**Twelve-rotor folding camera drone with retracting legs and a three-axis gimbal**

**Who and why**
- Small film crews and film schools want to fly a cinema camera and carry the aircraft in a van.
- They do their own repairs with hand tools.

**What it carries**
- A camera of about 4.5 kg with lens and matte box, on two 1/4-20 screws 66 mm apart.
- The payload mount is rated at 20.4 kg, in place of gimbal and camera.
- Other camera heads hang from two 12 mm rods at 155 mm centres.

**Flight**
- Take-off mass: 24.9 kg at most.
- Thrust: at least 1.5 times the weight at that mass.
- Hover with the camera: 5 minutes to a 20 % reserve.
- Supply: two 22.2 V packs, 170 x 65 x 57 mm, 10 Ah, 300 A each. Packs up to 206 x 91 x 66 mm must also fit.
- The same frame should also fly in a lighter form for small cameras.

**Camera movement**
- Pan without end and with no legs in the way.
- Roll 25° each way; tilt 40° up and straight down.
- Legs raised within 6 s.

**Size and handling**
- Over the blade tips: 1.6 m square at most.
- Standing height: 0.9 m at most, with the camera free to move on the ground.
- Packed width: 1.3 m at most. A hex key may be used.
- Landing at twice the full weight, shared by both sides.

**Environment**
- Outdoors, dry, 0 to 40 °C.

**Volume, cost and making**
- 60 a year.
- Parts and labour: 12,000 euros at most, without the camera.
- Made by a small machine shop. There is no budget for moulds, and parts must go together without hand fitting.

**Design reasoning**

**What the brief asks of the structure**

- Full weight: 24.9 kg x 9.81 = 244 N.
- Landing at 2 g: 244 N on each leg.
- Payload: 20.4 kg x 9.81 = 200 N on the mount.
- Price and 60 a year rule out moulds. Pieces are routed, sawn, milled, turned, laser-cut or printed.

**Decisions**

1. **Rotors in stacked pairs on six arms.** Twelve separate arms inside 1.6 m would allow propellers of about 330 mm. Their disc area is 1.0 m² against 0.9 m² here, so they would fly as well, but they need twelve arms to fold and pay for. I take six arms. The four diagonal ones swing 457 mm propellers and the two side arms 406 mm. The footprint is 2 x (500 + 203) = 1,406 mm wide and 2 x (477 + 228.5) = 1,411 mm long.

2. **Bought direct-drive outrunners, 61 mm across.** At 435 rpm/V a motor gives 0.022 N m/A. The hardest-worked one takes an estimated 30 A in a full-mass hover. Less 2 A idle current, that is 0.61 N m, against 0.9 N m lasting and 1.25 N m peak. I expect about 440 N from all twelve, to be measured on a thrust stand.

3. **Phenolic laminate for plates and tubes.** Carbon laminate is much stiffer at nearly the same mass, but costs far more. Phenolic cuts on the same router and saw, and serves the price. I count on about 100 MPa and 7 GPa, and pay in flexibility. The landing gear's tubes and the carriage plate would break in phenolic, so they are 6061-T6, which bends first, at about 240 MPa. Phenolic skids would also give about 12 mm at their rear ends under the standing weight; these give about 1 mm.

4. **Rectangular arms between two plates.** The plates are 3 mm thick and 40 mm apart. A 25 x 38 x 1.5 mm tube with a bonded pad on each face fills 39.9 mm. The pads are glued on between gauge plates, which takes up the tube's tolerance, so nothing is sanded to fit. A round tube would need saddles at each hinge. A diagonal pair pulls about 88 N at 275 mm: 24 N m on 1,430 mm³ at the pivot hole is 17 MPa, ignoring the insert.

5. **Fold four arms, unscrew two.** The diagonal arms turn 95° on 8 mm steel posts. A 6 mm index pin at 34 mm and an M5 wing screw at 50 mm lock each one against a body spacer. Folding the side arms too would put more motors in the same place, so they come off. Packed width is then 2 x (343 + 228.5) = 1,143 mm. Without the side arms, and with the diagonal arms locked at 30°, the frame flies as the lighter eight-rotor form.

6. **Packs under the body, payload under the packs.** The tray hangs 70 mm down, for packs 66 mm high. Below it, two 12 mm rails at 155 mm centres carry the carriage, which slides 80 mm forward and 20 mm back for trim. Half the payload in mid-span gives 100 N x 140 mm / 4 = 3.5 N m, or 26 MPa in a rail, and 51 MPa at 2 g. With both rail clamps loose and the full payload at 2 g, the carriage plate bears 200 N x 30.5 mm = 6.1 N m. Ahead of and behind the pan drive it has two strips of 12.5 x 3 mm, together 37.5 mm³: 163 MPa. The gimbal's plate rests on top of four rubber mounts. Hung below them, a torn mount could drop the camera.

7. **Legs driven by a screw that locks itself.** A 2 g landing turns each knee with 244 N x 114 mm = 28 N m. A geared servo would have to hold that through its teeth. An M4 screw has a lead angle of 3.6°, below its friction angle. The nut travels 28.8 mm in 41 turns, so 500 rpm takes 4.9 s. At 15 % efficiency, thrust bush included, the 0.1 N m motor pushes 135 N on at least 15 mm, or 2.0 N m; the friction of the thread alone would leave 3.4 N m. The leg's weight asks about 1.4 N m.

8. **Three equal direct drives in the gimbal.** Gears would bring backlash into the picture. One drive design for all axes saves set-ups. Each gives 1.25 N m lasting and 2 N m peak.
   - Pan: about 0.2 kg m² x 5 rad/s² = 1.0 N m.
   - Roll: 6.8 kg set 5 mm off balance = 0.33 N m.
   - Tilt: 5.4 kg set 5 mm off balance = 0.26 N m.
   - The worst bearing load is in roll. Fork and cage overhang the front bearing with about 12.5 N m. Over 35 mm that puts 360 N on the rear bearing and, with their weight, about 430 N on the front one; a 6804 bears over 2 kN at rest.
   - Pan tube, uprights, saddle and camera all slide in their clamps or slots, so each axis can be balanced.

9. **Leg length set by the camera.** The tilt axis stands 309 mm above the floor. The camera and its cage stay more than 100 mm off the floor in any pose, and the antenna ends at 815 mm.

10. **Stance set by the pan arm.** The camera must also pan on the ground with the carriage fully forward. From the pan axis the column reaches 217 mm, and the gimbal controller on its back 240 mm. With the knees 235 mm from the middle, the leg clamps stand 227 mm from that axis, and the legs 252 mm at the controller's height. With the knees at 190 mm the column would run 34 mm into a clamp. Raised, the skids measure 1,598 mm across, outside the blade tips.

**Power and wiring**

- At full throttle the motors draw an estimated 576 A, or 288 A a pack; the gimbal adds up to 5 A. That is close to the packs' 300 A, so each pack's current must be measured, and the throttle capped if it runs over. Each pack has a 300 A fuse and a keyed plug.
- The gimbal takes 3 x 61 W + 12 W = 195 W, or 8.8 A, through a slow 12.5 A fuse.
- Phase wires run inside the arms and are plugged at both ends, so a motor is changed at the arm's tip.
- A slip ring in the pan shaft allows endless turning.

**Making**

- Plates: routed from phenolic sheet, the carriage plate from 6061-T6.
- Arms, rails and gimbal tubes: sawn from phenolic tube, and drilled or routed in jigs where they have holes.
- Cross beam, legs and skids: sawn from 6061-T6 tube; the beam is drilled in a jig.
- Inserts, hangers, rail clamps, retract bodies, skid tees, gimbal brackets and cage fittings: milled from 6061-T6.
- Trunnions and tilt clamps: milled from 7075-T6.
- Drive housings, covers and hubs: turned from 6061-T6; shafts from 7075-T6.
- Retract cheeks and propeller clamp discs: laser-cut from 6061-T6.
- Lead nuts: turned from phosphor bronze; pivot posts from 303 stainless steel; antenna mast from 6061-T6.
- Power board: FR4 with heavy copper, soldered.
- Propellers: routed from beech, balanced and varnished.
- Nose mount, antenna cup, pack stops and loom guides: printed in PA12 powder.
- Bought: motors, speed controllers, electronics, bearings, rubber mounts, gear motors, plugs, fuses and screws.

**Assembly and service**

1. Fit posts, speed controllers, power board and electronics to the bottom plate.
2. Build each arm with both motors, set it in place and plug it in.
3. Fit pivot posts, top plate, locks and the deck with its antenna.
4. Hang tray, cross beam with retracts, and carriage; then clamp in the legs.
5. Add pan arm, fork, cage and camera. Pinch the fork's tubes once the cage has lined up both tilt bearings, then balance.
6. Strap in the packs. Fit the propellers last, with the packs unplugged.

The pack fuses are changed from the sides and the gimbal's from below.

**Check against the brief**

- Take-off mass 24.9 kg: met on paper. Adding up the pieces gives about 22.2 kg, more than the 19 kg first estimated, and two 22 Ah packs make it 24.6 kg, so it must be weighed with both.
- Payload 20.4 kg: missed within the mass limit. The airframe weighs about 13.2 kg, which leaves 11.7 kg. The full rating makes 33.6 kg, which should hover with little in reserve. So no more than 11.7 kg may fly. The airframe can't lose the other 8.7 kg, so I ask the buyer whether 20.4 kg may stand as the strength of the mount alone. The phenolic gimbal plate still has to be worked out for it.
- Thrust 1.5 times weight: to be tested. I expect 1.8, and nearly 1.6 on run-down packs.
- Hover 5 minutes: to be tested. 355 Wh at 160 to 180 A lasts 5.3 to 6 minutes.
- Both pack sizes: met, with 93 x 70 mm for 91 x 66 mm and an open nose end. Camera screws at 66 mm and 12 mm rods at 155 mm: met.
- Lighter form: to be flown in the eight-rotor layout, which takes a conversion. I expect 4 x 88 N = 352 N, or 1.6 times even the full 22.2 kg.
- Pan: endless, with the legs up or down. The column passes only about 11 mm under the retracts, to be checked on the first aircraft. Seen sideways from the tilt axis, the raised skids hang 229 mm / 735 mm, or 17°, above level. Which lenses and tilts keep them out of the picture has to be worked out.
- Roll 30° each way, tilt 45° up and 90° down: met.
- Legs in 6 s: 4.9 s worked out, to be tested.
- Tip-to-tip 1,411 mm, height 815 mm, packed width 1,143 mm: met.
- Camera free to move on the ground: met on paper. With the carriage fully forward, the column clears the leg clamps by 227 - 217 = 10 mm, and the gimbal controller clears the legs by 252 - 240 = 12 mm. That is with the pan tube as set for this camera; slid further back for another, it takes up this room. So does the give of the rubber mounts, which has to be measured.
- Landing at 2 g: to be tested, once the bottom plate and the knees are worked out for it. The cross beam sees 244 N x 241 mm / 787 mm³ = 75 MPa. A leg is bent by 25 N m sideways and, since the mass lies about 95 mm behind it, by 23 N m fore and aft: together 34 N m / 464 mm³ = 73 MPa. A tail-first landing, shared by both rear ends, asks more. A skid sees 244 N x 278 mm / 363 mm³ = 187 MPa. A leg is bent by 244 N x 292 mm = 71 N m fore and aft, with the 25 N m sideways 75.5 N m / 464 mm³ = 163 MPa. The 71 N m also twist the cross beam: 71 N m / (2 x 324 mm² x 2 mm) = 55 MPa of shear, which with its bending counts as 121 MPa. All these tubes stay below the 240 MPa of 6061-T6. In the knee, the 71 N m over 22.5 mm put about 3.2 kN on each 2.5 mm cheek at its 6 mm bolt; if that is too much, both must be thicker. A 2 g landing on one skid end alone would double these stresses, to 374 MPa in that skid and 326 MPa in its leg, and bend both.
- Dry, 0 to 40 °C: to be tested. The motors are open.
- No moulds: met. No hand fitting: to be tested on the first aircraft.
- Price: not costed. Parts, labour and the shop's hours for 60 a year have to be added up before the first batch. Phenolic laminate, one arm section, equal gimbal drives and bought motors serve the price.
- Repairs with hand tools: met for motors, propellers and fuses, which are screwed or plugged. Bonded parts need a list of spare assemblies.

Other weak spots:
- A side arm bends about 5 mm at full thrust, so flight control must be tuned for soft arms.
- The landing moments reach the phenolic bottom plate through pairs of screws 32 mm apart: 23 N m makes 0.7 kN at each screw, and the 71 N m of a tail-first landing 2.2 kN. Beside its window the plate is only 28 mm wide there. It has to be worked out for these forces, and stiffened where it falls short, before the aircraft is released for flight. The model has no such stiffening.
- With the slide in its normal place the aircraft is tail-heavy. Moving the carriage forward trims this.

design.py (build123d, millimetres) builds the pieces and their assembly, and ends with product, the parts list, where each made piece names the folder of its shop programs. Its other words: bodies: what moves as one, the first standing still; joins: how the copies of a body hold; joints: a tree, each at 0 in the pose drawn; stops: copies that meet at the end of a range; loops: pins that close a linkage; couples: gears, screws, belts and cables; followers: pushed along until they touch; cables: drawn only; order: each copy with the way it comes from, and how far; show: about six seconds of the product at work; carries: the load of its use; yearly: how many are made in a year; spec: the ratings, loads, sizes and flows of such a product; drives: what moves each axis; tools: tool points with their payload; balances: it walks, flies, swims or balances. Part 1 of 5:

FILE: design.py
"""XFold a folding twelve-rotor camera drone with retracting legs and a three-axis gimbal. The nose points to -y."""

import math

from build123d import *


# Screws and fits. Screws take threadlocker, nuts have nylon inserts, and wing screws a captive spring washer; round tubes are ground to 0/-0.1
PITCH = {2: 0.4, 2.5: 0.45, 3: 0.5, 4: 0.7, 5: 0.8, 6.35: 1.27, 8: 1.25, 10: 1, 12: 1}
CLEAR = {2: 2.4, 2.5: 2.9, 3: 3.4, 4: 4.5, 5: 5.5, 6.35: 6.8, 8: 8.6, 12: 12.5}
LEAD_IN = 0.5
BOND = 0.1  # room for epoxy in a socket, on the diameter
SLIP = 0.05  # play of a clamp before it is drawn shut
PRESS = 0.02  # a plug in its socket; a bearing on its journal has half of it
SEAT_PLAY = 0.02  # a bearing in its seat, so that it keeps its radial clearance; an outer ring that mustn't slide takes retaining compound
SLIT = 1.5
WASHER = (4.3, 9, 0.8)  # ISO 7089 M4
SUNK_HEAD, COUNTERSINK = 6.72, 7  # ISO 10642 M3

# Body
PLATE = 3
GAP = 40  # between the main plates
Z_FLOOR = 690  # upper face of the bottom plate
Z_ARM = Z_FLOOR + GAP / 2
Z_TOP = Z_FLOOR + GAP + PLATE
DECK_LIFT = 6
Z_DECK = Z_TOP + DECK_LIFT + PLATE
NOSE, TAIL = (0, -269), (0, 272)
FRONT_HORN = [(170, -306), (191, -258), (140, -216), (108, -168)]
REAR_HORN = [(89, 115), (122, 200), (181, 264), (169, 298), (142, 308)]
NOTCH = [(85, -162), (42, -160), (42, -50), (90, -48)]
TOP_WAIST, BOTTOM_WAIST = (82, 35), (82, 10)
EAR_END = (86, -49)  # ahead of it the bottom plate keeps the width of its horns' roots, for the battery bay's posts
TOP_WINDOWS = [
    [(31, 238), (65, 238), (65, 255), (31, 255)],
    [(35, 145), (83, 147), (81, 185), (62, 212), (35, 212)],
    [(45, 50), (69, 50), (72, 118), (45, 118)],
    [(45, 15), (68, 15), (68, 30), (45, 30)],
    [(39, -183), (70, -183), (70, -172), (39, -172)],
    [(39, -226), (104, -226), (96, -200), (39, -200)],
]
SERVICE_WINDOWS = [(0, 185, 48, 80), (0, 65, 48, 105), (0, -90, 44, 90), (0, -190, 44, 56)]  # x, y, width, length; under the deck
BOTTOM_WINDOWS = [  # x, y, width, length, on both sides; behind the row in the nose
    *((x, -216, 16, 22) for x in (51, 73, 95)),
    (57, -90, 46, 44),
    (64, 224, 40, 24),
]
FLOOR_VENTS = [(0, -150, 20, 40), (0, 26, 40, 26), (0, 145, 20, 50)]  # on the centre line
DECK_OUTLINE = [(38, -236), (38, 105), (31, 130), (31, 262)]
NOSE_SLOTS = [(11, -228, 15, 7), (11, -212, 15, 12)]  # x, y, width, length, on both sides of a rib
DECK_SLOTS = [(0, -96, 40, 14), (0, 40, 40, 44)]
DECK_POSTS = [(24, 252), (30, -58), (30, -226)]
HORN_POSTS = [(88, 160), (88, -180)]
SPACER_D = 6

# Arms
ARM_W, ARM_H, ARM_WALL, ARM_R = 25, 38, 1.5, 2
PIVOT = (118, 239)
ARM_REACH, ARM_TAIL = 275, 20
FLIGHT_ANGLE, X8_ANGLE, FOLDED_ANGLE = 60, 30, -35  # from the cross axis; folded, the motors lie beside the side arms
SIDE_ROOT, SIDE_Y, SIDE_REACH, SIDE_TAIL = 26, -20, 474, 11
LOCK_AT, LOCK_D, LOCK_THREAD = 50, 5, 12
BLANK_HEAD, BLANK_GRIP = (9, 1), 0.3  # a rubber plug blanks the lock hole of the rotor count that isn't flown
STOW_AT = 14  # the lock screw holds the folded arm by a second thread, under a third hole in the top plate
LATCH_AT, LATCH_PIN, LATCH_PLAY, LATCH_STROKE = 34, 6, 0.4, 6  # an index plunger under the bottom plate enters the arm; its knob, pulled and twisted, stays out
LATCH_SPIGOT, LATCH_FLANGE, LATCH_BOLTS, LATCH_BARREL, LATCH_KNOB = (10, 2.7), (36, 14, 3.5), 26, 11, (19, 12.5)
PIVOT_D, PIVOT_PLAY, PIVOT_THREAD = 8, 0.04, 11  # binding post
PAD, PAD_GLUE = 0.8, 0.15  # both pads are bonded between gauge plates 39.9 apart, so that the glue takes up the tube's tolerance
INSERT_W, INSERT_H = ARM_W - 2 * ARM_WALL - 0.3, ARM_H - 2 * ARM_WALL - 0.3
INSERT_WEB, INSERT_FLANGE, INSERT_END, INSERT_LEAD = 11, 3, 8, 1  # bonded inserts, flush with the ends of the tube
ROOT_WEB, ROOT_RIB, ROOT_NOSE, ROOT_WINDOWS = 5, 10.5, 62, [(-9, 21.5), (26, 57.5)]  # the lanes beside this web pass a phase plug
ROOT_RIB_Z = (INSERT_H - ROOT_RIB) / 2
TIP_INSERT, TIP_INSERT_T, TIP_BOSS, TIP_KEY = 24, 8, 10, (2, 0.6)  # the key lies in the grip recess of a motor's socket
SOCKET_PAD = (14, 18, 4)  # sponge, squeezed by a third between an arm's two sockets; it keeps them on their keys
TIP_LEVEL = INSERT_H / 2 - TIP_INSERT_T
WIRE_D, HEAVY_WIRE_D, WIRE_LANE = 3, 3.5, 8  # silicone phase wires of 16 AWG, and of 14 AWG in the folding arms, where they run on both sides of the web
GUIDE_T, GUIDE_H, GUIDE_TONGUE, GUIDE_SLOT, GUIDE_NECK = 3, ARM_H - 2, (6, 28), HEAVY_WIRE_D + 0.1, HEAVY_WIRE_D - 0.5  # a nylon comb lines the tail of each folding arm
HORN_R, HORN_H, HORN_WRAP = 2.5 * HEAVY_WIRE_D, 16, 120  # folded, the wires lie round its horns at three diameters' radius
TUBE_END = 27  # short of the motor axis
TIP_AT, TIP_PITCH = TUBE_END + TIP_INSERT / 2, 9
TIP_SCREWS = [(-TIP_AT + k * TIP_PITCH / 2, 0) for k in (1, -1)]  # two, so that the motors cannot swivel
MOTOR_PLATE_R, POST_D = 33, 5
OUTER_POST, INNER_POST = (30, 25), (-37, 21)
WIRE_EXIT, WIRE_GAP, KEYHOLE = -10, 0.3, (22, 10.5)  # the motor's plug passes the keyhole of its plate

# Rotors: outrunner 5215, four M4 on a 30 circle; propeller seat with a 6 pilot and two M3
MOTOR_D, MOTOR_H, MOTOR_BOLTS, MOTOR_SHAFT = 61, 42, 30, 6
IRON_D, IRON_H, IRON_AT, IRON_BORE, YOKE_D = 52, 15, 11, 19, 32  # the stator's laminations
SLOTS, TOOTH_W, TOOTH_TIP, SLOT_MOUTH, COIL, END_TURN = 18, 3.4, 1, 1.8, (8, 5.4), 3
MAGNETS, MAGNET, AIR_GAP = 22, (2.2, 6), 0.3
VENTS, VANE, VANE_R, VANE_AT = 6, (13, 1.2, 4), 18.5, 30  # vanes between the bell's vents drive air through the windings
Z_MOTOR = ARM_H / 2 + PLATE
PROP_HUB, PROP_BOLTS, DISC_D, DISC_T = 12, 16, 24, 1.5
PROP_BORE = MOTOR_SHAFT + 0.05  # kept free of varnish
LARGE_PROP, SMALL_PROP = 457, 406
BLADE = [  # of the large propeller: radius, width, slope in degrees, thickness, fullness of the nose, camber, squareness
    (0, 31, 0, 15, 0, 0, 0.5),
    (14, 28, 2, 14, 0.03, 0, 0.55),
    (32, 26, 12, 8.2, 0.25, 0.2, 0.85),
    (58, 33, 15, 5.6, 0.35, 0.8, 1),
    (90, 36, 14, 5, 0.38, 1, 1),
    (140, 32, 10, 4.2, 0.35, 0.9, 0.95),
    (190, 22, 7.5, 3.2, 0.3, 0.6, 0.9),
    (LARGE_PROP / 2, 11, 6, 2.4, 0.2, 0.3, 0.9),
]
BLADE_ROOT = 32  # both sizes are alike inside this radius

# Power and avionics
ESC = (66, 14, 34)
ESC_BOLTS = 52
ESC_DIAGONAL = [(34.5, 164), (48, 152)]  # for the upper and the lower motor; staggered, so that the bows of their looms nest
ESC_SIDE = [(54, 45), (71, 45)]
OUTLET, OUTLET_AT, LINER = (38, 22), 38.5, 1  # for the phase wires, in the rear wall of a side arm
POWER_LEVELS, SIGNAL_LEVEL, SUPPLY_LEVEL, RADIO_LEVEL = (22, 28), 37.5, 17.5, 46  # of the leads, over the bottom plate
PLUGS = {  # width, thickness, depth in the socket, length of the grip, and the socket's wall; each voltage and duty has its own key
    "Battery plug": (36, 19, 14, 30, 2),  # QS13
    "Controller plug": (16, 8, 8, 12, 1),  # XT60, angled
    "Phase plug": (20, 8, 8, 7, 1),  # MR60
    "Feed plug": (10.2, 5.2, 5, 7, 0.65),  # XT30
    "Drive plug": (9.9, 4.4, 5, 3, 0),  # three ways at 2.5
    "Supply plug": (6.9, 4.4, 5, 3, 0),  # two ways at 2.5
    "Signal plug": (6.2, 3.6, 4, 1.5, 0),  # four ways at 1.25
    "Video plug": (6.5, 6.5, 5, 8, 0.5),  # DIN 1.0/2.3
    "Antenna plug": (4, 4, 3, 4, 0.5),  # MMCX
}
BOARD_OUTLINE = [(45, 4), (45, 114)]
BOARD_T, BOARD_LIFT = 2, 5
BOARD_TOP = BOARD_LIFT + BOARD_T
BOARD_POSTS = [(32, 24), (36, 81), (15, 107)]
SOCKET_X, SOCKET_Y, SOCKET_L, SOCKET_DROP, SOCKET_BOLTS = 25, 201, 34, 25, (19, 29)  # the battery sockets hang under the tail and face aft
TAILS_Y, TAIL_PINS, MAIN_LEAD = 62, (18, 6.3), 10.5  # where their 4 AWG tails leave the board; pitch and hole; across the insulation
MAIN_DROP = SOCKET_DROP + PLUGS["Battery plug"][1] / 2  # of sockets and fuses, under the bottom plate
FUSE_BLADE, FUSE_BODY, FUSE_STUDS, STUD_D, STUD_L = (68, 16, 1.8), (29, 19, 10.5), 50.8, 8, 14  # MEGA fuse, in each plus tail
LUG_PALM, LUG_BARREL, LUG_REACH = (16, 2.3), 9.3, (11, 30)  # tube lug 25 mm2, M8: its barrel reaches from, to
LUG_AXIS = FUSE_BLADE[2] + LUG_PALM[1] - LUG_BARREL / 2
HOLDER, HOLDER_BOSS, HOLDER_FOOT, HOLDER_BOLTS = (76, 22, 5), (18, 5), (28, 8), 16  # it hangs by its foot, with the studs facing out of the bay's open side
HOLDER_BACK = -HOLDER[2] - HOLDER_BOSS[1]
HOLDER_X, HOLDER_Y = SOCKET_X + TAIL_PINS[0] / 2 - LUG_AXIS, TAILS_Y + FUSE_STUDS / 2
LID_WALL, LID_PLAY, LID_BARB = 1.5, 0.2, (4, 0.6, 1.2)
GIMBAL_FUSE, CARTRIDGE = (66, 114), (5, 20)  # its holder stands in the bottom plate, with the cap below
PANEL_THREAD, PANEL_L, PANEL_FLANGE, CAP_THREAD, CAP_GRIP = 12, 22, (16, 2), (10, 5), (14, 7)
CONTROLLER_SOCKET_L, CONTROLLER_PINS = 12, (7.2, 3.8)
CONTROLLER_SOCKETS = {"front ": [(8, 34, -90), (20, 34, -90)], "": [(32, 92, 0), (32, 102, 0)], "rear ": [(5.5, 84, 90), (16, 80, 90)]}  # x, y, the way their leads leave
GIMBAL_SOCKET_Y, GIMBAL_SOCKET_L, FEED_PINS = 100, 10, (5, 1.7)
PHASE_SOCKET_L = 16
AUX_PADS = {"Gimbal": [(k * FEED_PINS[0] / 2, GIMBAL_SOCKET_Y) for k in (-1, 1)], "Regulator": ((-10, 9), (-5, 9)), "Power unit": ((10, 9), (5, 9))}  # minus, plus
FUSE_PADS = [(x, y + 9) for x, y in AUX_PADS["Gimbal"]]  # to the gimbal's fuse, and back from it
CONTROLLER, CONTROLLER_Y = (39, 54, 15), -92
MODULES = {"Power unit": ((26, 40, 10), (14, -196)), "Regulator": ((22, 36, 12), (-14, -194)), "Gear controller": ((36, 20, 10), (0, -48)), "Video transmitter": ((36, 24, 10), (0, -240))}
LAMP, LAMP_Y, LAMP_LEAD = (30, 30, 8), 238, (0, 210)  # under the tail, where the pilot sees it
WHIPS, VIDEO_ANTENNA = [(60, 260), (-60, 260)], (0, 262)
SMA, SMA_PITCH, SMA_STUD, WHIP_L, VIDEO_L = 6.35, 0.706, 6, 85, 130  # SMA thread 1/4-36 UNS
IMU, IMU_Y = (41, 31, 26), -52

# Antenna and pilot camera
MAST_Y, MAST_D, MAST_H, MAST_THREAD = -130, 10, 50, 12
GPS_D, GPS_H, CUP_D, CUP_WALL, CUP_FLOOR, CUP_H = 62, 12, 73, 2, 11, 22
PILOT_Y, PILOT_Z, PILOT_CAMERA = -178, 31, 22
NOSE_BASE, NOSE_WALL, NOSE_BOLTS = (50, 78, 3), 3, [(20, -160), (-20, -160)]

# Battery bay and rails
BATTERY, BATTERY_AT, PACK_LEADS = (65, 170, 57), (36.5, -44), 23.5  # the 10 Ah packs that are supplied; their leads leave so far outboard of the middle
LARGEST_PACK = (91, 206, 66)  # the bay takes two 6S packs of 16 to 22 Ah
PACK_GAP, PACK_REAR = 2 * BATTERY_AT[0] - BATTERY[0], BATTERY_AT[1] + BATTERY[1] / 2
BAY_X = PACK_GAP / 2 + LARGEST_PACK[0]
PACK_STOP, PACK_STOP_X, PACK_STOP_BOLTS = (24, 11, 12), 18, 13
STRAP_W, STRAP_T, STRAP_Y, GRIP_PAD = 20, 1, (-112, 22), (56, 20, 1)
TRAY_DROP, TRAY_POST_D = LARGEST_PACK[2] + 4, 8
TRAY_POST_X = BAY_X + STRAP_T + 1 + TRAY_POST_D / 2
Z_TRAY = Z_FLOOR - PLATE - TRAY_DROP
Z_UNDER = Z_TRAY - PLATE
Z_PACK = Z_TRAY + GRIP_PAD[2] + BATTERY[2] / 2
TRAY_OUTLINE = [(BAY_X, -132), (BAY_X, -96), (TRAY_POST_X + 7, -96), (TRAY_POST_X + 7, -48), (BAY_X, -48), (BAY_X, 40), (87, 60), (87, 140)]
TRAY_WINDOWS = [(36, -45, 44, 98), (76, -45, 20, 98), (41, 91, 54, 66)]
RAIL_D, RAIL_X, RAIL_SOCKET = 12, 77.5, 14  # payload rails: 12 mm tubes at 155 centres
RAIL_DROP = 12
Z_RAIL = Z_UNDER - RAIL_DROP
RAIL_FROM, RAIL_TO = -30, 110  # between the hangers
HANGER_W, HANGER_H, HANGER_SCREW, JAW_W, JAW_LIP = 16, 20, 22, 14, 6
RAIL_CLAMP_L, RAIL_CLAMP_DROP, RAIL_PINCH, RAIL_BOLTS = 40, 13, 10.5, [(-7, 13), (-7, -13)]
RAIL_JAW, RAIL_JAW_SLOPE = 1.5, 65  # the clamp's upper jaw is a thin band round the rail, which a wing screw draws shut by hand
Z_CARRIAGE = Z_RAIL - RAIL_CLAMP_DROP
ISOLATOR, ISOLATOR_AT, ISOLATOR_THREAD = 15, (47, 36), 5
Z_FLOAT = Z_CARRIAGE + ISOLATOR

# Landing gear
BEAM, BEAM_WALL, BEAM_Y, BEAM_HALF, BEAM_SCREW = 20, 2, -72, 270, 16
TRAY_POSTS = [(TRAY_POST_X, BEAM_Y - BEAM_SCREW), (TRAY_POST_X, BEAM_Y + BEAM_SCREW), (RAIL_X, RAIL_TO + HANGER_SCREW)]
GEAR_LEAD, GROMMET_D = (99.5, -134), 11  # where the retract leads rise into the body
KNEE_X, KNEE_Z, SPLAY, RETRACT = 235, Z_UNDER - 62, 12, 78  # the pan arm turns between the lowered legs, even with the carriage fully forward
KNEE_D, CHEEK_T = 6, 2.5
BEAM_BOLTS = [(x, Z_UNDER - BEAM / 2 - KNEE_Z) for x in (-28, 24)]
CORE, CORE_L = BEAM - 2 * BEAM_WALL - 0.4, 14  # bonded cores keep the screws from crushing the beam
SCREW_H, NUT_DOWN, NUT_D, NUT_L = 15, 23, 10, 34  # lead screw over the pivot; nut with the leg down. Screw, nut, slots and knee are packed with PTFE grease
NUT_FLATS, NUT_LAND = 8, 6  # the nut lies in the cheeks' slots on flats, which take the landing load
NUT_SHOULDERS = BEAM - 0.4  # over the ends of its flats; it floats between the cheeks
LEVER_ANGLE = math.degrees(math.atan2(SCREW_H, NUT_DOWN))
NUT_UP = SCREW_H / math.tan(math.radians(LEVER_ANGLE + RETRACT))
OVERRUN, SLOT_PLAY = 0.6, 0.05  # the slots end so far beyond the switched ends
FORK_GAP, TRUNNION_W, LEVER_W = 10, BEAM - 0.2, 20
BODY_FACE, BODY_WALL, BODY_END = -22, 12, -58
BODY_BOLTS = [(BODY_FACE - 4, SCREW_H + z) for z in (-15, 15)]
GEAR_MOTOR_D, GEAR_MOTOR_L, GEAR_MOTOR_BOLTS = 16, 31, 11
THRUST_BUSH, COLLAR = (4.05, 7, 4), 2.5  # one on each side of the wall, between the screw's collar and a lock nut: no thrust reaches the gear motor
SWITCH, SWITCH_BOLTS = (6.5, 12.8, 5.8), 6.5
PLUNGER_OUT, PLUNGER_PRESSED, PLUNGER_TRAVEL = 2.2, 1.3, 2.1  # it trips at 0.8
SWITCH_OFF = (NUT_D + SWITCH[0]) / 2 + PLUNGER_OUT - PLUNGER_PRESSED - 0.02
SWITCH_AT = (NUT_UP - SWITCH_OFF, NUT_DOWN + SWITCH_OFF)
LEG_D, LEG_WALL, SOCKET_TOP, SOCKET_END, LEG_TOP = 22, 1.5, 26, 58, 30
LEG_PINCH, LEG_LUG = [(-15, -36), (-15, -51)], 19  # with the leg down, the gimbal's column turns past the lug
SKID_D, SKID_WALL, SKID_FROM, SKID_TO, CAP_D, CAP_L = 18, 2, -240, 220, 28, 30  # skids and tees
LEG_DROP = (KNEE_Z - CAP_D / 2) / math.cos(math.radians(SPLAY))
TEE_W, TEE_SEAT, TEE_REACH = 28, 12, 38

# Gimbal drive, along its axis from the mounting face
DRIVE_D, DRIVE_NOSE, DRIVE_L = 76, 50.5, 56.5
STATOR_D, STACK, STATOR_BORE, ROTOR_BORE, STATOR_SEAT = 70, 18, 51, 40, 36
BEARING = (20, 32, 7)  # 6804
REAR_BEARING, FRONT_BEARING = 7, 42
SEAT, JOURNAL = (BEARING[1] + SEAT_PLAY) / 2, (BEARING[0] + PRESS / 2) / 2  # G7 and k5
WAVE, WAVE_ROOM = (28, 31.7, 0.3), 2  # the wave washer that preloads the bearings
COVER_T, SPIGOT_END, COVER_SCREW = 3, 9, 6
MOUNT_BOLTS, FLANGE_BOLTS, FLANGE_T, PILOT_D, PILOT_H = 52, 44, 5, 16, 1.2
SHAFT_BORE, LEAD_R, LEAD_D, SLIP_BOLTS = 13, 27.5, 12, 18  # the leads' plugs pass these holes
SLIP_RING_L, SLIP_ROTOR_END = 34, 40
PHASE_EXIT, ENCODER_EXIT = (0, 30), (0, 24.2)
ENCODER_D, READER, DISC = 50, (SPIGOT_END, 14.2), (14.8, 16)  # inductive ring encoder: its reader on the cover, its disc on the hub
STOP_R, STOP_PIN, STOP_PLAY, STOP_DEPTH = 21.5, (5, 4.5), 0.3, 4  # a padded pin in the flange runs in a groove of the housing's nose
GROOVE = (19, 5.7, REAR_BEARING)  # DIN 471 circlip 20 x 1.2: diameter, from, to
HOUSING_PROFILE = [(35.5, 3), (37.7, 3), (38, 3.3), (38, 43), (25, DRIVE_NOSE), (14.5, DRIVE_NOSE), (14.5, 49), (SEAT, 49), (SEAT, 42.5), (16.5, FRONT_BEARING), (33.7, FRONT_BEARING), (33.7, STATOR_SEAT), (35.025, STATOR_SEAT), (35.025, 3.5)]
COVER_PROFILE = [(6.3, 0), (36.5, 0), (38, 1.5), (38, COVER_T), (35, COVER_T), (35, 8.5), (34.5, SPIGOT_END), (19.5, SPIGOT_END), (19.5, 14), (16.5, 14), (SEAT, 13.5), (SEAT, REAR_BEARING - WAVE_ROOM), (14, REAR_BEARING - WAVE_ROOM), (14, COVER_T), (6.3, COVER_T)]
SHAFT_PROFILE = [(6.5, 4), (9.6, 4), (JOURNAL, 4.4), (JOURNAL, 49), (11.75, 49), (11.75, 51.5), (26, 51.5), (26, DRIVE_L), (7.98, DRIVE_L), (7.98, 57.4), (7.68, DRIVE_L + PILOT_H), (6.5, DRIVE_L + PILOT_H)]
HUB_PROFILE = [(10.3, 14), (11.75, 14), (11.75, 16), (19.5, 16), (19.98, 16.5), (19.98, 38), (22, 38), (22, 40), (11.75, 40), (11.75, FRONT_BEARING), (10.3, FRONT_BEARING), (10.025, 41.7), (10.025, 14.3)]

# Gimbal, about the point where its roll and tilt axes meet
GIMBAL_Y, GIMBAL_Z, PAN_POSE, TILT_POSE = 70, 309, -2, 19
PAN_OFFSET, CAGE_LIFT, CAMERA_X, CAMERA_AFT = 50, 4, -10, -4  # as set for balance: pan axis behind the tilt axis, uprights in their clamps, saddle on its bars, camera in its slots
ROLL_RANGE, TILT_UP, TILT_DOWN = 30, 45, 90
STOP_ARCS = {"roll": (0, -ROLL_RANGE, ROLL_RANGE), "tilt": (180, -TILT_DOWN, TILT_UP)}  # where the pin stands with the camera level, and how far it runs each way
TUBE_D, ROD_D, CLAMP, CLAMP_GAP, PAN_HEAD, PAN_WINDOW = 25, 15, 38, 1, 35.5, (22, 14)
PAN_WINDOW_Z = PAN_HEAD - FLANGE_T - PAN_WINDOW[1] / 2
PAN_FLANGE = Z_FLOAT - DRIVE_L - GIMBAL_Z
PAN_TUBE_Z, PAN_TUBE_FROM, PAN_CAP, PAN_CAP_L, PAN_PINCH = PAN_FLANGE - PAN_HEAD, 0, 16.5, 22, (15.5, 6)
TRUSS_BACK, TRUSS_T, EYE_D, EYE_L = 196, 15, 32, 28
EYE_FLOOR, EYE_LUG, EYE_PINCH = 2, (24, 16), [(20, 8), (20, 21)]  # the lugs point outward, so that they are drilled with the beam lying in the vice
TRUSS_HALF, CHORD = 24, 4.5
COLUMN_Y, COLUMN_W, COLUMN_T = TRUSS_BACK + DRIVE_L, 38, 14
COLUMN_WINDOWS, COLUMN_BOLTS, LATTICE = (57, 88, 119, 150), (72.5, 134.5), 20
COLUMN_STUDS = (64.5, 111.5)  # two screws in its right flank keep threads for accessories
LEFT_POST, RIGHT_POST, TILT_HALF = -145, 112, 10
TILT_BASE, TILT_LUG, TILT_PINCHES = 5.5, 16, (-10, 10)  # the tilt clamps' pinch screws are driven from the front, beside the camera
LEFT_FORK, RIGHT_FORK, FORK_W, FORK_SOCKET = LEFT_POST - 32.5, RIGHT_POST + 39, 31, 24
RING_D, RING_PINCH, RING_REACH, RING_BOLT, IDLER_D, IDLER_REACH = 83, 48, 68, 61, 36, 44
IDLER_BEARING = (8, 19, 6)  # 698
IDLER_PROFILE = [(0, -PILOT_H), (7.68, -PILOT_H), (7.98, -0.9), (7.98, 0), (26, 0), (26, FLANGE_T), (5.5, FLANGE_T), (5.5, 6), (4.004, 6), (4.004, 11.5), (3.7, 11.8), (0, 11.8)]
TOP_BAR_Z, BOTTOM_BAR_Z, BAR_Y, POST_TOP = 118, -107, 30, 143
CORNER_W, CORNER_H, ROD_EYE, ROD_PINCH, BAR_OUT = 20, 30, 21, 11, 4
TOP_CORNER, TOP_SEAT, TOP_REACH = 20, 10, 25
SADDLE_W, SADDLE_TOP, SADDLE_PINCH, PLATE_BOLTS = 58, 14, (-23, 23), (20, 12)
SADDLE_BOSS, SADDLE_WINDOW = (30, 15, 3), (30, 17)
CAMERA_PLATE, CAMERA_SLOTS, CAMERA_SLIDE, CAMERA_MIDDLE = (58, 120, 6), (0, 66), 30, 6  # the tilt axis lies so far ahead of the camera's datum in mid-slide
CAMERA_SCREWS = [y - CAMERA_MIDDLE for y in CAMERA_SLOTS]
CAMERA_BASE = BOTTOM_BAR_Z + SADDLE_TOP + CAMERA_PLATE[2]
CAMERA_W, CAMERA_FRONT, CAMERA_BACK, CAMERA_TOP, LENS_Z = 110, -22, 116, 93, 3
RISER, LENS_L, RECORDER, HANDLE_W = 20, 95, 24, 60
SHOE_W, SHOE_T, SHOE_BOLTS = 28, 4, (28, 43)
GIMBAL_BOX, DOWNLINK, RECEIVER, TILT_SENSOR = (38, 80, 20), (16, 80, 30), (18, 38, 20), (12, 26, 8)
DOWNLINK_AT, RECEIVER_AT, SENSOR_AT = (-35, 82), (-59, 51), (17, 76)

LOW = (Align.CENTER, Align.CENTER, Align.MIN)
HIGH = (Align.CENTER, Align.CENTER, Align.MAX)
CUT = Mode.SUBTRACT
UP, DOWN, RIGHT, LEFT, AFT, FORE = Rot(0, 0, 0), Rot(180, 0, 0), Rot(0, 90, 0), Rot(0, -90, 0), Rot(-90, 0, 0), Rot(90, 0, 0)  # where each turns z


def polar(radius, degrees, about=(0, 0)):
    return about[0] + radius * math.cos(math.radians(degrees)), about[1] + radius * math.sin(math.radians(degrees))


def both(points):
    return [(side * x, y) for x, y in points for side in (1, -1)]


def quarters(points):
    return both([(x, end * y) for x, y in points for end in (1, -1)])


def circle_of(diameter, first=45):
    return [polar(diameter / 2, first + 90 * k) for k in range(4)]


def symmetric(half):
    return half + [(-x, y) for x, y in reversed(half)]


def rounded(points, radius):
    with BuildSketch() as shape:
        Polygon(*points, align=None)
        fillet(shape.vertices(), radius)
    face = shape.face()
    return face if face.normal_at().Z > 0 else -face


def drilled(points, diameter):
    with Locations(*points):
        Circle(diameter / 2, mode=CUT)


def tapped(size, depth):
    """A blind tapped hole, sunk at the current places."""
    Cylinder(size / 2, depth, align=HIGH, mode=CUT)
    Cylinder((size - PITCH[size]) / 2, depth + 2 * PITCH[size], align=HIGH, mode=CUT)


def bored(diameter, depth, through=False):
    """A bore with a lead-in at each mouth, sunk at the current places."""
    Cylinder(diameter / 2, depth, align=HIGH, mode=CUT)
    Cone(diameter / 2, diameter / 2 + LEAD_IN, LEAD_IN, align=HIGH, mode=CUT)
    if through:
        with Locations((0, 0, -depth)):
            Cone(diameter / 2 + LEAD_IN, diameter / 2, LEAD_IN, align=LOW, mode=CUT)


def pinched(size, across):
    """The hole of a pinch screw, sunk at the current places: clear down to the slit, tapped beyond it."""
    Cylinder(CLEAR[size] / 2, across / 2, align=HIGH, mode=CUT)
    Cylinder(size / 2, across, align=HIGH, mode=CUT)


def turned(profile):
    with BuildSketch(Plane.XZ) as section:
        Polygon(*profile, align=None)
    return section.sketch


def stop_post():
    """In twelve-rotor flight the arm lies against this spacer, which keeps it off its neighbour; folded, its tail does."""
    bearing = (FLIGHT_ANGLE + FOLDED_ANGLE + 180) / 2
    return polar((ARM_W + SPACER_D) / 2 / math.sin(math.radians(bearing - FLIGHT_ANGLE)), bearing, PIVOT)


def esc_places():
    """For each arm the places of its two speed controllers; their x points to the phase wires."""
    found = {}
    for side, hand in ((1, "right"), (-1, "left")):
        found[hand] = [Pos(side * x, y, Z_FLOOR) * Rot(0, 0, -90) for x, y in ESC_SIDE]
        for end, row in ((-1, "front"), (1, "rear")):
            found[f"{row} {hand}"] = [Pos(side * x, end * y, Z_FLOOR) * Rot(0, 0, heading(side, end)) for x, y in ESC_DIAGONAL]
    return found


def heading(side, end):
    return end * (FLIGHT_ANGLE if side > 0 else 180 - FLIGHT_ANGLE)


def controller_sockets():
    """For each arm the mouths of its two sockets on the power board; their x points to plus, and along the leads."""
    mouth = Z_FLOOR + BOARD_TOP + CONTROLLER_SOCKET_L
    return {f"{row}{hand}": [Pos(side * x, y, mouth) * Rot(0, 0, 90 + side * (turn - 90)) for x, y, turn in pair] for side, hand in ((1, "right"), (-1, "left")) for row, pair in CONTROLLER_SOCKETS.items()}


def controller_pins():
    """Minus and plus of each of these sockets."""
    return [[tuple((at * Pos(k * CONTROLLER_PINS[0] / 2, 0)).position)[:2] for k in (-1, 1)] for pair in controller_sockets().values() for at in pair]


def tail_pins():
    """Minus and plus of each battery socket. The left socket is turned over, so that plus lies outboard on both."""
    return [[(side * (SOCKET_X + k * TAIL_PINS[0] / 2), TAILS_Y) for k in (-1, 1)] for side in (1, -1)]


def on_arms(radius, *angles):
    """Where this point of each folding arm lies, with the arms at these angles."""
    return quarters([polar(radius, angle, PIVOT) for angle in angles])


def latch_bolts(*angles):
    return [bolt for end in (-1, 1) for bolt in on_arms(LATCH_AT + end * LATCH_BOLTS / 2, *angles)]


SPACERS = quarters([stop_post()]) + both(HORN_POSTS)
SOCKET_POSTS = both([(SOCKET_X, SOCKET_Y - back) for back in SOCKET_BOLTS])
HOLDER_SCREWS = both([(HOLDER_X + HOLDER_BACK + HOLDER_FOOT[1] / 2, HOLDER_Y + k * HOLDER_BOLTS / 2) for k in (-1, 1)])
STRAPS = both([(BATTERY_AT[0], y) for y in STRAP_Y])
PACK_STOPS = both([(PACK_STOP_X, PACK_REAR + PACK_STOP[1] / 2)])
PACK_STOP_SCREWS = [(x + k * PACK_STOP_BOLTS / 2, y) for x, y in PACK_STOPS for k in (1, -1)]
ARM_BOLTS = quarters([PIVOT]) + both([(SIDE_ROOT, SIDE_Y), (SIDE_ROOT + LOCK_AT, SIDE_Y)])


# ---------------------------------------------------------------- body


def main_outline(notched):
    ear = [(FRONT_HORN[-1][0], EAR_END[1]), EAR_END]
    with BuildSketch() as outline:
        with BuildLine() as edge:
            ThreePointArc(*FRONT_HORN[1:])
            Line(*FRONT_HORN[:2])
            if notched:
                Polyline(FRONT_HORN[-1], *NOTCH)
                ThreePointArc(NOTCH[-1], TOP_WAIST, REAR_HORN[0])
            else:
                Polyline(FRONT_HORN[-1], *ear)
                ThreePointArc(EAR_END, BOTTOM_WAIST, REAR_HORN[0])
            ThreePointArc(*REAR_HORN[:3])
            Polyline(*REAR_HORN[2:])
            mirror(edge.edges(), about=Plane.YZ)
            for horn, middle in ((FRONT_HORN[0], NOSE), (REAR_HORN[-1], TAIL)):
                ThreePointArc(horn, middle, (-horn[0], horn[1]))
        make_face()
        corners = FRONT_HORN[:2] + REAR_HORN[2:] + FRONT_HORN[-1:] + (NOTCH[1:] if notched else ear)
        fillet([v for v in outline.vertices() if any(math.dist((abs(v.X), v.Y), c) < 0.01 for c in corners)], 6)
    face = outline.face()
    return face if face.normal_at().Z > 0 else -face


def make_top_plate():
    with BuildPart() as plate:
        with BuildSketch():
            add(main_outline(notched=True))
            for window in TOP_WINDOWS:
                for side in (1, -1):
                    add(rounded([(side * x, y) for x, y in window], 4), mode=CUT)
            for x, y, wide, long in SERVICE_WINDOWS:
                with Locations((x, y)):
                    RectangleRounded(wide, long, 6, mode=CUT)
            with Locations(*both([(56, SIDE_Y - 8)])):
                SlotOverall(24, 5, mode=CUT)
            drilled(SPACERS + both(DECK_POSTS), CLEAR[3])
            drilled(ARM_BOLTS, CLEAR[4])
            drilled(on_arms(LOCK_AT, FLIGHT_ANGLE, X8_ANGLE) + on_arms(STOW_AT, FOLDED_ANGLE), CLEAR[LOCK_D])
        extrude(amount=PLATE)
    return plate.part


def esc_bolts():
    return [tuple((at * Pos(end * ESC_BOLTS / 2, 0)).position)[:2] for pair in esc_places().values() for at in pair for end in (1, -1)]


def make_bottom_plate():
    """Each latch has a second seat, to which it is moved when the frame is converted to eight rotors."""
    with BuildPart() as plate:
        with BuildSketch():
            add(main_outline(notched=False))
            for x, y, wide, long in BOTTOM_WINDOWS + FLOOR_VENTS:
                with Locations(*{(x, y), (-x, y)}):
                    RectangleRounded(wide, long, 5, mode=CUT)
            for name, where in (("Battery plug", both([(SOCKET_X, TAILS_Y - 2)])), ("Feed plug", [(0, GIMBAL_SOCKET_Y)])):
                with Locations(*where):
                    RectangleRounded(PLUGS[name][0] + 4, PLUGS[name][1] + 4, 2.5, mode=CUT)  # the sockets pass with the board
            drilled(SPACERS + both(DECK_POSTS + BOARD_POSTS) + SOCKET_POSTS + esc_bolts(), CLEAR[3])
            drilled(ARM_BOLTS + both(TRAY_POSTS) + HOLDER_SCREWS, CLEAR[4])
            drilled(on_arms(LATCH_AT, FLIGHT_ANGLE, X8_ANGLE), LATCH_SPIGOT[0])
            drilled([*both([GEAR_LEAD]), LAMP_LEAD], GROMMET_D)
            drilled([*WHIPS, VIDEO_ANTENNA], CLEAR[SMA])
            drilled([GIMBAL_FUSE], CLEAR[PANEL_THREAD])
        extrude(amount=PLATE)
        with Locations(*[(x, y, PLATE) for x, y in latch_bolts(FLIGHT_ANGLE, X8_ANGLE)]):
            CounterSinkHole(CLEAR[3] / 2, COUNTERSINK / 2, counter_sink_angle=90)  # the arms sweep over these screws
    return plate.part


def make_spine_deck():
    with BuildPart() as deck:
        with BuildSketch():
            add(rounded(symmetric(DECK_OUTLINE), 4))
            for x, y, wide, long in NOSE_SLOTS + DECK_SLOTS:
                with Locations(*{(x, y), (-x, y)}):
                    RectangleRounded(wide, long, 3, mode=CUT)
            drilled(both(DECK_POSTS) + NOSE_BOLTS, CLEAR[3])
            drilled([(0, MAST_Y)], CLEAR[4])
            drilled(both([(SIDE_ROOT, SIDE_Y)]), 8)  # a key reaches the side arms' inner screws
        extrude(amount=PLATE)
    return deck.part


def make_nose_mount():
    wide, long, thick = NOSE_BASE
    with BuildPart() as mount:
        with BuildSketch():
            with Locations((0, (MAST_Y + PILOT_Y) / 2)):
                RectangleRounded(wide, long, 8)
        extrude(amount=thick)
        with Locations((0, MAST_Y, 0)):
            Cylinder(MAST_D / 2 + 4, 22, align=LOW)
            with Locations((0, 0, 22)):
                bored(MAST_D + 0.3, 22)
        for side in (1, -1):
            with BuildSketch(Plane.YZ.offset(side * (PILOT_CAMERA + NOSE_WALL + 0.2) / 2)):
                with Locations((PILOT_Y, PILOT_Z)):
                    Circle(9)
                with Locations((PILOT_Y, thick / 2)):
                    Trapezoid(26, PILOT_Z - thick / 2, 82, align=(Align.CENTER, Align.MIN))
            extrude(amount=NOSE_WALL / 2, both=True)
        with Locations(Pos(0, PILOT_Y, PILOT_Z) * RIGHT):
            Cylinder(CLEAR[3] / 2, wide, mode=CUT)
        with Locations(*NOSE_BOLTS):
            Cylinder(CLEAR[3] / 2, thick, align=LOW, mode=CUT)
    return mount.part


def post_profile(diameter, length):
    r = diameter / 2
    return [(0, 0), (r - 0.3, 0), (r, 0.3), (r, length - 0.3), (r - 0.3, length), (0, length)]


def post(diameter, length, thread):
    with BuildPart() as rod:
        revolve(turned(post_profile(diameter, length)), Axis.Z)
        with Locations(Pos(0, 0, length), DOWN):
            tapped(4, thread)
    return rod.part


def make_antenna_mast():
    return post(MAST_D, MAST_H, MAST_THREAD)


def make_antenna_cup():
    inner, outer = GPS_D / 2 + 0.3, CUP_D / 2
    skirt = [(9, 0), (9, CUP_FLOOR - CUP_WALL), (outer - CUP_WALL, CUP_FLOOR - CUP_WALL), (outer - CUP_WALL, 0), (outer, 0), (outer, CUP_H - 1), (outer - 1, CUP_H)]
    with BuildPart() as cup:
        revolve(turned([(CLEAR[4] / 2, 0), *skirt, (inner + LEAD_IN, CUP_H), (inner, CUP_H - LEAD_IN), (inner, CUP_FLOOR), (4.5, CUP_FLOOR), (4.5, 3), (CLEAR[4] / 2, 3)]), Axis.Z)
        with Locations((0, inner, CUP_FLOOR)):
            Box(6, 2 * CUP_H, CUP_H, align=LOW, mode=CUT)  # for the lead
    return cup.part


def make_power_board():
    with BuildPart() as board:
        with BuildSketch():
            add(rounded(symmetric(BOARD_OUTLINE), 3))
            drilled(both(BOARD_POSTS), 3.2)
            for pairs, (_, hole) in ((tail_pins(), TAIL_PINS), (controller_pins(), CONTROLLER_PINS), ([*AUX_PADS.values(), FUSE_PADS], FEED_PINS)):
                drilled([pad for pair in pairs for pad in pair], hole)
        extrude(amount=BOARD_T)
    return board.part


def make_battery_tray():
    """The straps of the small packs pass through its slots, and those of the largest round its edges."""
    with BuildPart() as tray:
        with BuildSketch():
            add(rounded(symmetric(TRAY_OUTLINE), 5))
            for x, y, wide, long in TRAY_WINDOWS:
                with Locations(*both([(x, y)])):
                    RectangleRounded(wide, long, 6, mode=CUT)
            with Locations((0, 32)):
                RectangleRounded(PACK_GAP, 160, 3, mode=CUT)  # straps and the gimbal's lead
            with Locations((0, STRAP_Y[0])):
                RectangleRounded(PACK_GAP, STRAP_W + 6, 3, mode=CUT)
            with Locations(*both([(BATTERY_AT[0] + BATTERY[0] / 2 + 2, y) for y in STRAP_Y])):
                SlotOverall(STRAP_W + 6, 4, rotation=90, mode=CUT)
            drilled(both(TRAY_POSTS), CLEAR[4])
            drilled(PACK_STOP_SCREWS, CLEAR[3])
        extrude(amount=PLATE)
    return tray.part


def make_pack_stop():
    with BuildPart() as stop:
        with BuildSketch():
            RectangleRounded(*PACK_STOP[:2], 2)
            drilled(both([(PACK_STOP_BOLTS / 2, 0)]), CLEAR[3])
        extrude(amount=PACK_STOP[2])
    return stop.part


# ---------------------------------------------------------------- arms and propellers


def arm_tube(tail, reach, folding):
    with BuildPart() as tube:
        with BuildSketch(Plane.YZ.offset(-tail)):
            RectangleRounded(ARM_W, ARM_H, ARM_R)
            RectangleRounded(ARM_W - 2 * ARM_WALL, ARM_H - 2 * ARM_WALL, ARM_R - ARM_WALL, mode=CUT)
        extrude(amount=tail + reach - TUBE_END)
        Cylinder(PIVOT_D / 2 + 0.25, ARM_H, mode=CUT)
        with Locations(*[(LOCK_AT, 0)] * (not folding), *[(reach + x, y) for x, y in TIP_SCREWS]):
            Cylinder(CLEAR[4] / 2, ARM_H, mode=CUT)
        if folding:
            with Locations((STOW_AT, 0), (LOCK_AT, 0)):
                Cylinder(CLEAR[LOCK_D] / 2, ARM_H, align=LOW, mode=CUT)
            with Locations((LATCH_AT, 0)):
                Cylinder(LATCH_PIN / 2 + 0.5, ARM_H, align=HIGH, mode=CUT)
        else:
            with BuildSketch(Plane.XZ):
                with Locations((OUTLET_AT, 0)):
                    SlotOverall(*OUTLET)
            extrude(amount=-ARM_W, mode=CUT)
    return tube.part


def make_diagonal_arm():
    return arm_tube(ARM_TAIL, ARM_REACH, folding=True)


def make_side_arm():
    return arm_tube(SIDE_TAIL, SIDE_REACH, folding=False)


def insert_section(web, rib=0):
    with BuildSketch(Plane.YZ) as section:
        Rectangle(web, INSERT_H)
        with GridLocations(1, INSERT_H - INSERT_FLANGE, 1, 2):
            Rectangle(INSERT_W, INSERT_FLANGE)
        if rib:
            with Locations((0, ROOT_RIB_Z)):
                Rectangle(INSERT_WEB, rib)
    return section.sketch


def arm_insert(section, tail, nose, windows, top):
    """It slides in until it is flush with the tube; its windows (from, to) reach from the lower flange to this height."""
    floor = INSERT_FLANGE - INSERT_H / 2
    with BuildPart() as insert:
        extrude(Pos(-tail, 0) * section, tail + nose)
        chamfer([edge for edge in insert.edges().group_by(Axis.X)[-1] if abs(edge.center().Z) > INSERT_H / 2 - 0.01], INSERT_LEAD)
        with BuildSketch(Plane.XZ):
            for start, end in windows:
                with Locations(((start + end) / 2, (floor + top) / 2)):
                    RectangleRounded(end - start, top - floor, 4.5)
        extrude(amount=INSERT_W, both=True, mode=CUT)
        with Locations((0, 0, INSERT_H / 2)):
            bored(PIVOT_D, INSERT_H, through=True)
    return insert.part

def make_root_insert():
    """The threads lie in its upper rib, so that the lanes under it stay wide; with the arm off its post, a loom is drawn out by the tip."""
    with BuildPart() as insert:
        add(arm_insert(insert_section(ROOT_WEB, ROOT_RIB), ARM_TAIL, ROOT_NOSE, ROOT_WINDOWS, INSERT_H / 2 - ROOT_RIB))
        with Locations((STOW_AT, 0, INSERT_H / 2), (LOCK_AT, 0, INSERT_H / 2)):
            Cylinder(LOCK_D / 2, ROOT_RIB, align=HIGH, mode=CUT)
        with Locations(DOWN * Pos(LATCH_AT, 0, INSERT_H / 2)):
            bored(LATCH_PIN + LATCH_PLAY, INSERT_FLANGE)
        with Locations(Pos(-ARM_TAIL, 0, ROOT_RIB_Z) * LEFT):
            tapped(3, 6.5)
    return insert.part


def make_side_insert():
    """It goes in over the wires, which lie behind its web."""
    with BuildPart() as insert:
        add(arm_insert(insert_section(INSERT_WEB), SIDE_TAIL, LOCK_AT + INSERT_END, [(INSERT_END, LOCK_AT - 6)], INSERT_H / 2 - INSERT_FLANGE))
        with Locations(*[facing * Pos(LOCK_AT, 0, INSERT_H / 2) for facing in (UP, DOWN)]):
            tapped(4, LOCK_THREAD)
    return insert.part


def make_loom_guide():
    """Its tongues line the tube's mouth. The wires are pushed up into its slots, once their plug has passed; they bend round its horns and don't slide."""
    face, inner, outer = -ARM_TAIL - GUIDE_T, WIRE_LANE - GUIDE_SLOT / 2, WIRE_LANE + GUIDE_SLOT / 2
    stack, hub = 2 * (HEAVY_WIRE_D + WIRE_GAP) + GUIDE_SLOT, (face, outer + HORN_R)
    with BuildPart() as guide:
        with BuildSketch(Plane.YZ.offset(face)):
            RectangleRounded(ARM_W, GUIDE_H, ARM_R)
            with Locations(*both([(WIRE_LANE, 0)])):
                SlotOverall(stack, GUIDE_SLOT, rotation=90, mode=CUT)
                Rectangle(GUIDE_NECK, GUIDE_H, align=(Align.CENTER, Align.MAX), mode=CUT)
            with Locations(*both([(WIRE_LANE, -stack / 2 - GUIDE_H / 2)])):
                SlotOverall(GUIDE_H - 2, GUIDE_SLOT, rotation=90, mode=CUT)
            drilled([(0, ROOT_RIB_Z)], CLEAR[3])
        extrude(amount=GUIDE_T)
        with BuildSketch() as horns:
            with BuildLine():
                horn = CenterArc(hub, HORN_R, -90, -HORN_WRAP)
                Polyline(horn @ 1, (-ARM_TAIL, ARM_W / 2), (-ARM_TAIL, outer), horn @ 0)
            make_face()
            fillet(horns.vertices().sort_by(Axis.Y)[-1], 1)
            mirror(about=Plane.XZ)
            with BuildLine():
                tip = (face - math.sqrt(HORN_R**2 - (HORN_R - inner) ** 2), 0)
                RadiusArc(tip, (face, inner), HORN_R)
                RadiusArc((face, -inner), tip, HORN_R)
                Line((face, inner), (face, -inner))
            make_face()
        extrude(amount=HORN_H / 2, both=True)
        for side in (1, -1):
            with BuildSketch(Plane.XZ.offset(side * outer)) as tongue:
                with Locations((-ARM_TAIL, 0)):
                    Rectangle(*GUIDE_TONGUE, align=(Align.MIN, Align.CENTER))
                chamfer(tongue.vertices().group_by(Axis.X)[-1], INSERT_LEAD)
            extrude(amount=side * (INSERT_W / 2 - outer))
    return guide.part


def make_tip_insert():
    """One lies under each motor plate, with its flange on the tube's wall; the motors' sockets lie between the two."""
    with BuildPart() as insert:
        with BuildSketch(Plane.XY.offset(TIP_INSERT_T)) as outline:
            Rectangle(TIP_INSERT, INSERT_W)
            chamfer(outline.vertices().group_by(Axis.X)[0], INSERT_LEAD)
        extrude(amount=-INSERT_FLANGE)
        Box(TIP_INSERT, TIP_BOSS, TIP_INSERT_T, align=LOW)
        Box(TIP_KEY[0], TIP_BOSS, TIP_KEY[1], align=HIGH)
        with Locations(*[(TIP_AT + x, y) for x, y in TIP_SCREWS]):
            Cylinder(2, TIP_INSERT_T, align=LOW, mode=CUT)
    return insert.part


def make_pivot_post():
    return post(PIVOT_D - PIVOT_PLAY, GAP, PIVOT_THREAD)


def make_wear_pad():
    with BuildPart() as pad:
        with BuildSketch():
            with Locations((LOCK_AT / 2, 0)):
                RectangleRounded(LOCK_AT + 2 * INSERT_END + 2, ARM_W - 2 * ARM_R, 4)
            drilled([(0, 0)], PIVOT_D + 0.5)
            drilled([(STOW_AT, 0), (LOCK_AT, 0)], CLEAR[LOCK_D])
            drilled([(LATCH_AT, 0)], LATCH_PIN + 1)
        extrude(amount=PAD)
    return pad.part


def motor_posts():
    return [(x, side * y) for x, y in (OUTER_POST, INNER_POST) for side in (1, -1)]


def make_motor_plate():
    with BuildPart() as plate:
        with BuildSketch() as outline:
            Circle(MOTOR_PLATE_R)
            for side in (1, -1):
                SlotCenterPoint((OUTER_POST[0] * 0.75, side * OUTER_POST[1] * 0.75), (OUTER_POST[0], side * OUTER_POST[1]), 13)
            with Locations((TIP_SCREWS[1][0] - 6, 0)):
                RectangleRounded(31.5, 2 * INNER_POST[1] + 16, 9, align=(Align.MIN, Align.CENTER))
            fillet([v for v in outline.vertices() if abs(math.hypot(v.X, v.Y) - MOTOR_PLATE_R) < 0.01 and abs(v.Y) > 1], 5)
            with Locations((-KEYHOLE[0] / 2, 0)):
                SlotOverall(*KEYHOLE, mode=CUT)
            drilled([(0, 0)], 12)  # clears the shaft collar
            drilled([polar(20, angle) for angle in (90, 0, -90)], 8)
            drilled(circle_of(MOTOR_BOLTS) + TIP_SCREWS, CLEAR[4])
            drilled(motor_posts(), CLEAR[3])
        extrude(amount=PLATE)
    return plate.part


def blade_row(radius, diameter):
    """The blade's sizes at this radius, on a smooth curve through the rows."""
    stretch = (diameter / 2 - BLADE_ROOT) / (LARGE_PROP / 2 - BLADE_ROOT)
    rows = [(BLADE_ROOT + (r - BLADE_ROOT) * stretch, wide * stretch, *rest) if r > BLADE_ROOT else (r, wide, *rest) for r, wide, *rest in BLADE]
    rates = [[(v - u) / (b[0] - a[0]) for u, v in zip(a, b)] for a, b in zip(rows, rows[1:])]
    slopes = [[0] * len(rows[0]), *([2 * p * q / (p + q) if p * q > 0 else 0 for p, q in zip(a, b)] for a, b in zip(rates, rates[1:])), rates[-1]]
    k = max(i for i, row in enumerate(rows[:-1]) if row[0] <= radius)
    span = rows[k + 1][0] - rows[k][0]
    t = (radius - rows[k][0]) / span
    return [(1 + 2 * t) * (1 - t) ** 2 * a + t * (1 - t) ** 2 * span * p + t * t * (3 - 2 * t) * b + t * t * (t - 1) * span * q for a, b, p, q in zip(rows[k], rows[k + 1], slopes[k], slopes[k + 1])][1:]


def blade_point(x, around, diameter, hand):
    """A point of the blades' skin, so many degrees round the section at x. Hand 1 turns anticlockwise, seen from above."""
    wide, slope, thick, nose, camber, square = blade_row(abs(x), diameter)
    across, high = polar(1, around)
    ahead = across * math.copysign(1, x) * hand
    fuller = high * (1 + (1 - square) * across**2)
    return Vector(x, wide / 2 * across, wide / 2 * ahead * math.tan(math.radians(slope)) + camber * (high**2 - 0.8) + thick / 2 * fuller * (1 + nose * ahead))


def blades(diameter, hand):
    """Both blades and the hub: one smooth skin from tip to tip."""
    sections = [[blade_point(diameter * station / 60, around, diameter, hand) for around in range(0, 361, 10)] for station in range(-30, 31)]
    skin = Face.make_surface_from_array_of_points(sections, tol=0.05, min_deg=3, max_deg=3)
    tips = skin.edges().sort_by(Axis.X)
    return Solid(Shell([skin, Face(Wire([tips[0]])), Face(Wire([tips[-1]]))])).fix()


def propeller(diameter, hand):
    with BuildPart() as prop:
        add(blades(diameter, hand))
        with Locations(*[facing * Pos(0, 0, PROP_HUB / 2) for facing in (UP, DOWN)]):
            Box(4 * BLADE_ROOT, 2 * BLADE_ROOT, PROP_HUB, align=LOW, mode=CUT)
        Cylinder(PROP_BORE / 2, PROP_HUB, mode=CUT)
        with GridLocations(PROP_BOLTS, 1, 2, 1):
            Cylinder(CLEAR[3] / 2, PROP_HUB, mode=CUT)
    return prop.part


def make_upper_propeller():
    return propeller(LARGE_PROP, 1)


def make_lower_propeller():
    return propeller(LARGE_PROP, -1)


def make_upper_side_propeller():
    return propeller(SMALL_PROP, 1)


def make_lower_side_propeller():
    return propeller(SMALL_PROP, -1)


def make_clamp_disc():
    with BuildPart() as disc:
        with BuildSketch():
            Circle(DISC_D / 2)
            drilled(both([(PROP_BOLTS / 2, 0)]), CLEAR[3])
        extrude(amount=DISC_T)
    return disc.part


# ---------------------------------------------------------------- rails and isolator


def tube(diameter, wall, length, cross=()):
    """A round tube along z, with cross holes (height, diameter) along x."""
    with BuildPart() as pipe:
        Cylinder(diameter / 2, length, align=LOW)
        Cylinder(diameter / 2 - wall, length, align=LOW, mode=CUT)
        for height, hole in cross:
            with Locations(Pos(0, 0, height) * RIGHT):
                Cylinder(hole / 2, 2 * diameter, mode=CUT)
    return pipe.part


def make_rail():
    return tube(RAIL_D, 2, RAIL_TO - RAIL_FROM + 2 * RAIL_SOCKET)


def make_front_hanger():
    """The right one. Its origin is the mouth of the rail's socket; it reaches forward, and out to the bay's posts.

    The cross beam is bonded into its jaw, with a screw ahead and one behind to take the legs' pitching moment."""
    out, beam, half = TRAY_POST_X - RAIL_X, BEAM_Y - RAIL_FROM, HANGER_W / 2
    inner, outer, front, rear = out - JAW_W / 2, out + JAW_W / 2, beam - BEAM_SCREW - 6, beam + BEAM_SCREW + 5
    hollows = [(half, -7), (inner, beam + BEAM / 2 + 3)]
    with BuildPart() as block:
        with BuildSketch(Plane.XY.offset(RAIL_DROP)) as plan:
            Polygon((-half, 0), (-half, -RAIL_SOCKET - 3), hollows[1], (inner, front), (outer, front), (outer, rear), hollows[0], (half, 0), align=None)
            hollow = lambda v: any(math.dist((v.X, v.Y), corner) < 0.01 for corner in hollows)
            fillet([v for v in plan.vertices() if not hollow(v) and v.Y < -0.01], 2)
            fillet([v for v in plan.vertices() if hollow(v)], 5.2)
            drilled([(out, beam + k * BEAM_SCREW) for k in (-1, 1)], CLEAR[4])
        extrude(amount=-BEAM - JAW_LIP)
        with Locations((out, beam, RAIL_DROP)):
            Box(2 * JAW_W, BEAM + BOND, BEAM, align=HIGH, mode=CUT)
        with Locations((0, rear, RAIL_DROP - HANGER_H)):
            Box(4 * out, -rear, JAW_LIP, align=(Align.CENTER, Align.MIN, Align.MAX), mode=CUT)
        with Locations(AFT):
            bored(RAIL_D + BOND, RAIL_SOCKET)
    return block.part


def make_left_front_hanger():
    with BuildPart() as block:
        add(make_front_hanger())
        mirror(about=Plane.YZ, mode=Mode.REPLACE)
    return block.part


def make_rear_hanger():
    """Its origin is the mouth of the rail's socket; it reaches along -y."""
    with BuildPart() as block:
        with BuildSketch(Plane.XY.offset(RAIL_DROP)):
            RectangleRounded(HANGER_W, HANGER_SCREW + 7, 1, align=(Align.CENTER, Align.MAX))
            drilled([(0, -HANGER_SCREW)], CLEAR[4])
        extrude(amount=-HANGER_H)
        with Locations(AFT):
            bored(RAIL_D + BOND, RAIL_SOCKET)
    return block.part


def make_rail_clamp():
    top, inner, outer, slope = RAIL_D / 2 + RAIL_JAW, -11, RAIL_PINCH + 5, math.radians(RAIL_JAW_SLOPE)
    crown = -top * math.tan(slope / 2)
    with BuildPart() as clamp:
        with BuildSketch(Plane.XZ) as side:
            Polygon((inner, -RAIL_CLAMP_DROP), (outer, -RAIL_CLAMP_DROP), (outer, top), (crown, top), (inner, top - (crown - inner) * math.tan(slope)), align=None)
            fillet([v for v in side.vertices() if abs(v.X - crown) > 0.01], 1.5)
            fillet([v for v in side.vertices() if abs(v.X - crown) < 0.01], top)
        extrude(amount=RAIL_CLAMP_L / 2, both=True)
        with Locations(Pos(0, RAIL_CLAMP_L / 2, 0) * AFT):
            bored(RAIL_D + SLIP, RAIL_CLAMP_L, through=True)
        with Locations(Pos(RAIL_PINCH, 0, 0)):
            Cylinder(CLEAR[4] / 2, RAIL_CLAMP_DROP, align=HIGH, mode=CUT)
            Cylinder(2, top, align=LOW, mode=CUT)
            Box(2 * RAIL_PINCH, RAIL_CLAMP_L, SLIT, mode=CUT)
        with Locations(*[Pos(x, y, -RAIL_CLAMP_DROP) * DOWN for x, y in RAIL_BOLTS]):
            tapped(3, 6.5)
    return clamp.part


def make_carriage_plate():
    x, y = ISOLATOR_AT
    wing = [(x + 14, -y - 18), (x + 14, -RAIL_CLAMP_L / 2 + 1), (RAIL_X + RAIL_PINCH + 7, -RAIL_CLAMP_L / 2 + 1)]
    with BuildPart() as plate:
        with BuildSketch():
            add(rounded(symmetric(wing + [(u, -v) for u, v in reversed(wing)]), 6))
            drilled([(0, 0)], DRIVE_D + 7)
            drilled(quarters([ISOLATOR_AT]) + both([(RAIL_X + RAIL_PINCH, 0)]), CLEAR[4])
            drilled(both([(RAIL_X + u, v) for u, v in RAIL_BOLTS]), CLEAR[3])
        extrude(amount=PLATE)
    return plate.part


def make_floating_plate():
    with BuildPart() as plate:
        with BuildSketch():
            RectangleRounded(2 * ISOLATOR_AT[0] + 20, 2 * ISOLATOR_AT[1] + 20, 10)
            drilled([(0, 0)], SLIP_BOLTS + 8)
            drilled([(0, -LEAD_R)], LEAD_D + 1)
            drilled(quarters([ISOLATOR_AT]) + circle_of(MOUNT_BOLTS), CLEAR[4])
        extrude(amount=PLATE)
    return plate.part


# ---------------------------------------------------------------- landing gear


def make_cross_beam():
    with BuildPart() as beam:
        with BuildSketch(Plane.YZ):
            RectangleRounded(BEAM, BEAM, BEAM_WALL + 0.5)
            RectangleRounded(BEAM - 2 * BEAM_WALL, BEAM - 2 * BEAM_WALL, 0.5, mode=CUT)
        extrude(amount=BEAM_HALF, both=True)
        with Locations(*[Pos(side * (KNEE_X + x), 0) * AFT for x, _ in BEAM_BOLTS for side in (1, -1)]):
            Cylinder(CLEAR[4] / 2, BEAM, mode=CUT)
    return beam.part
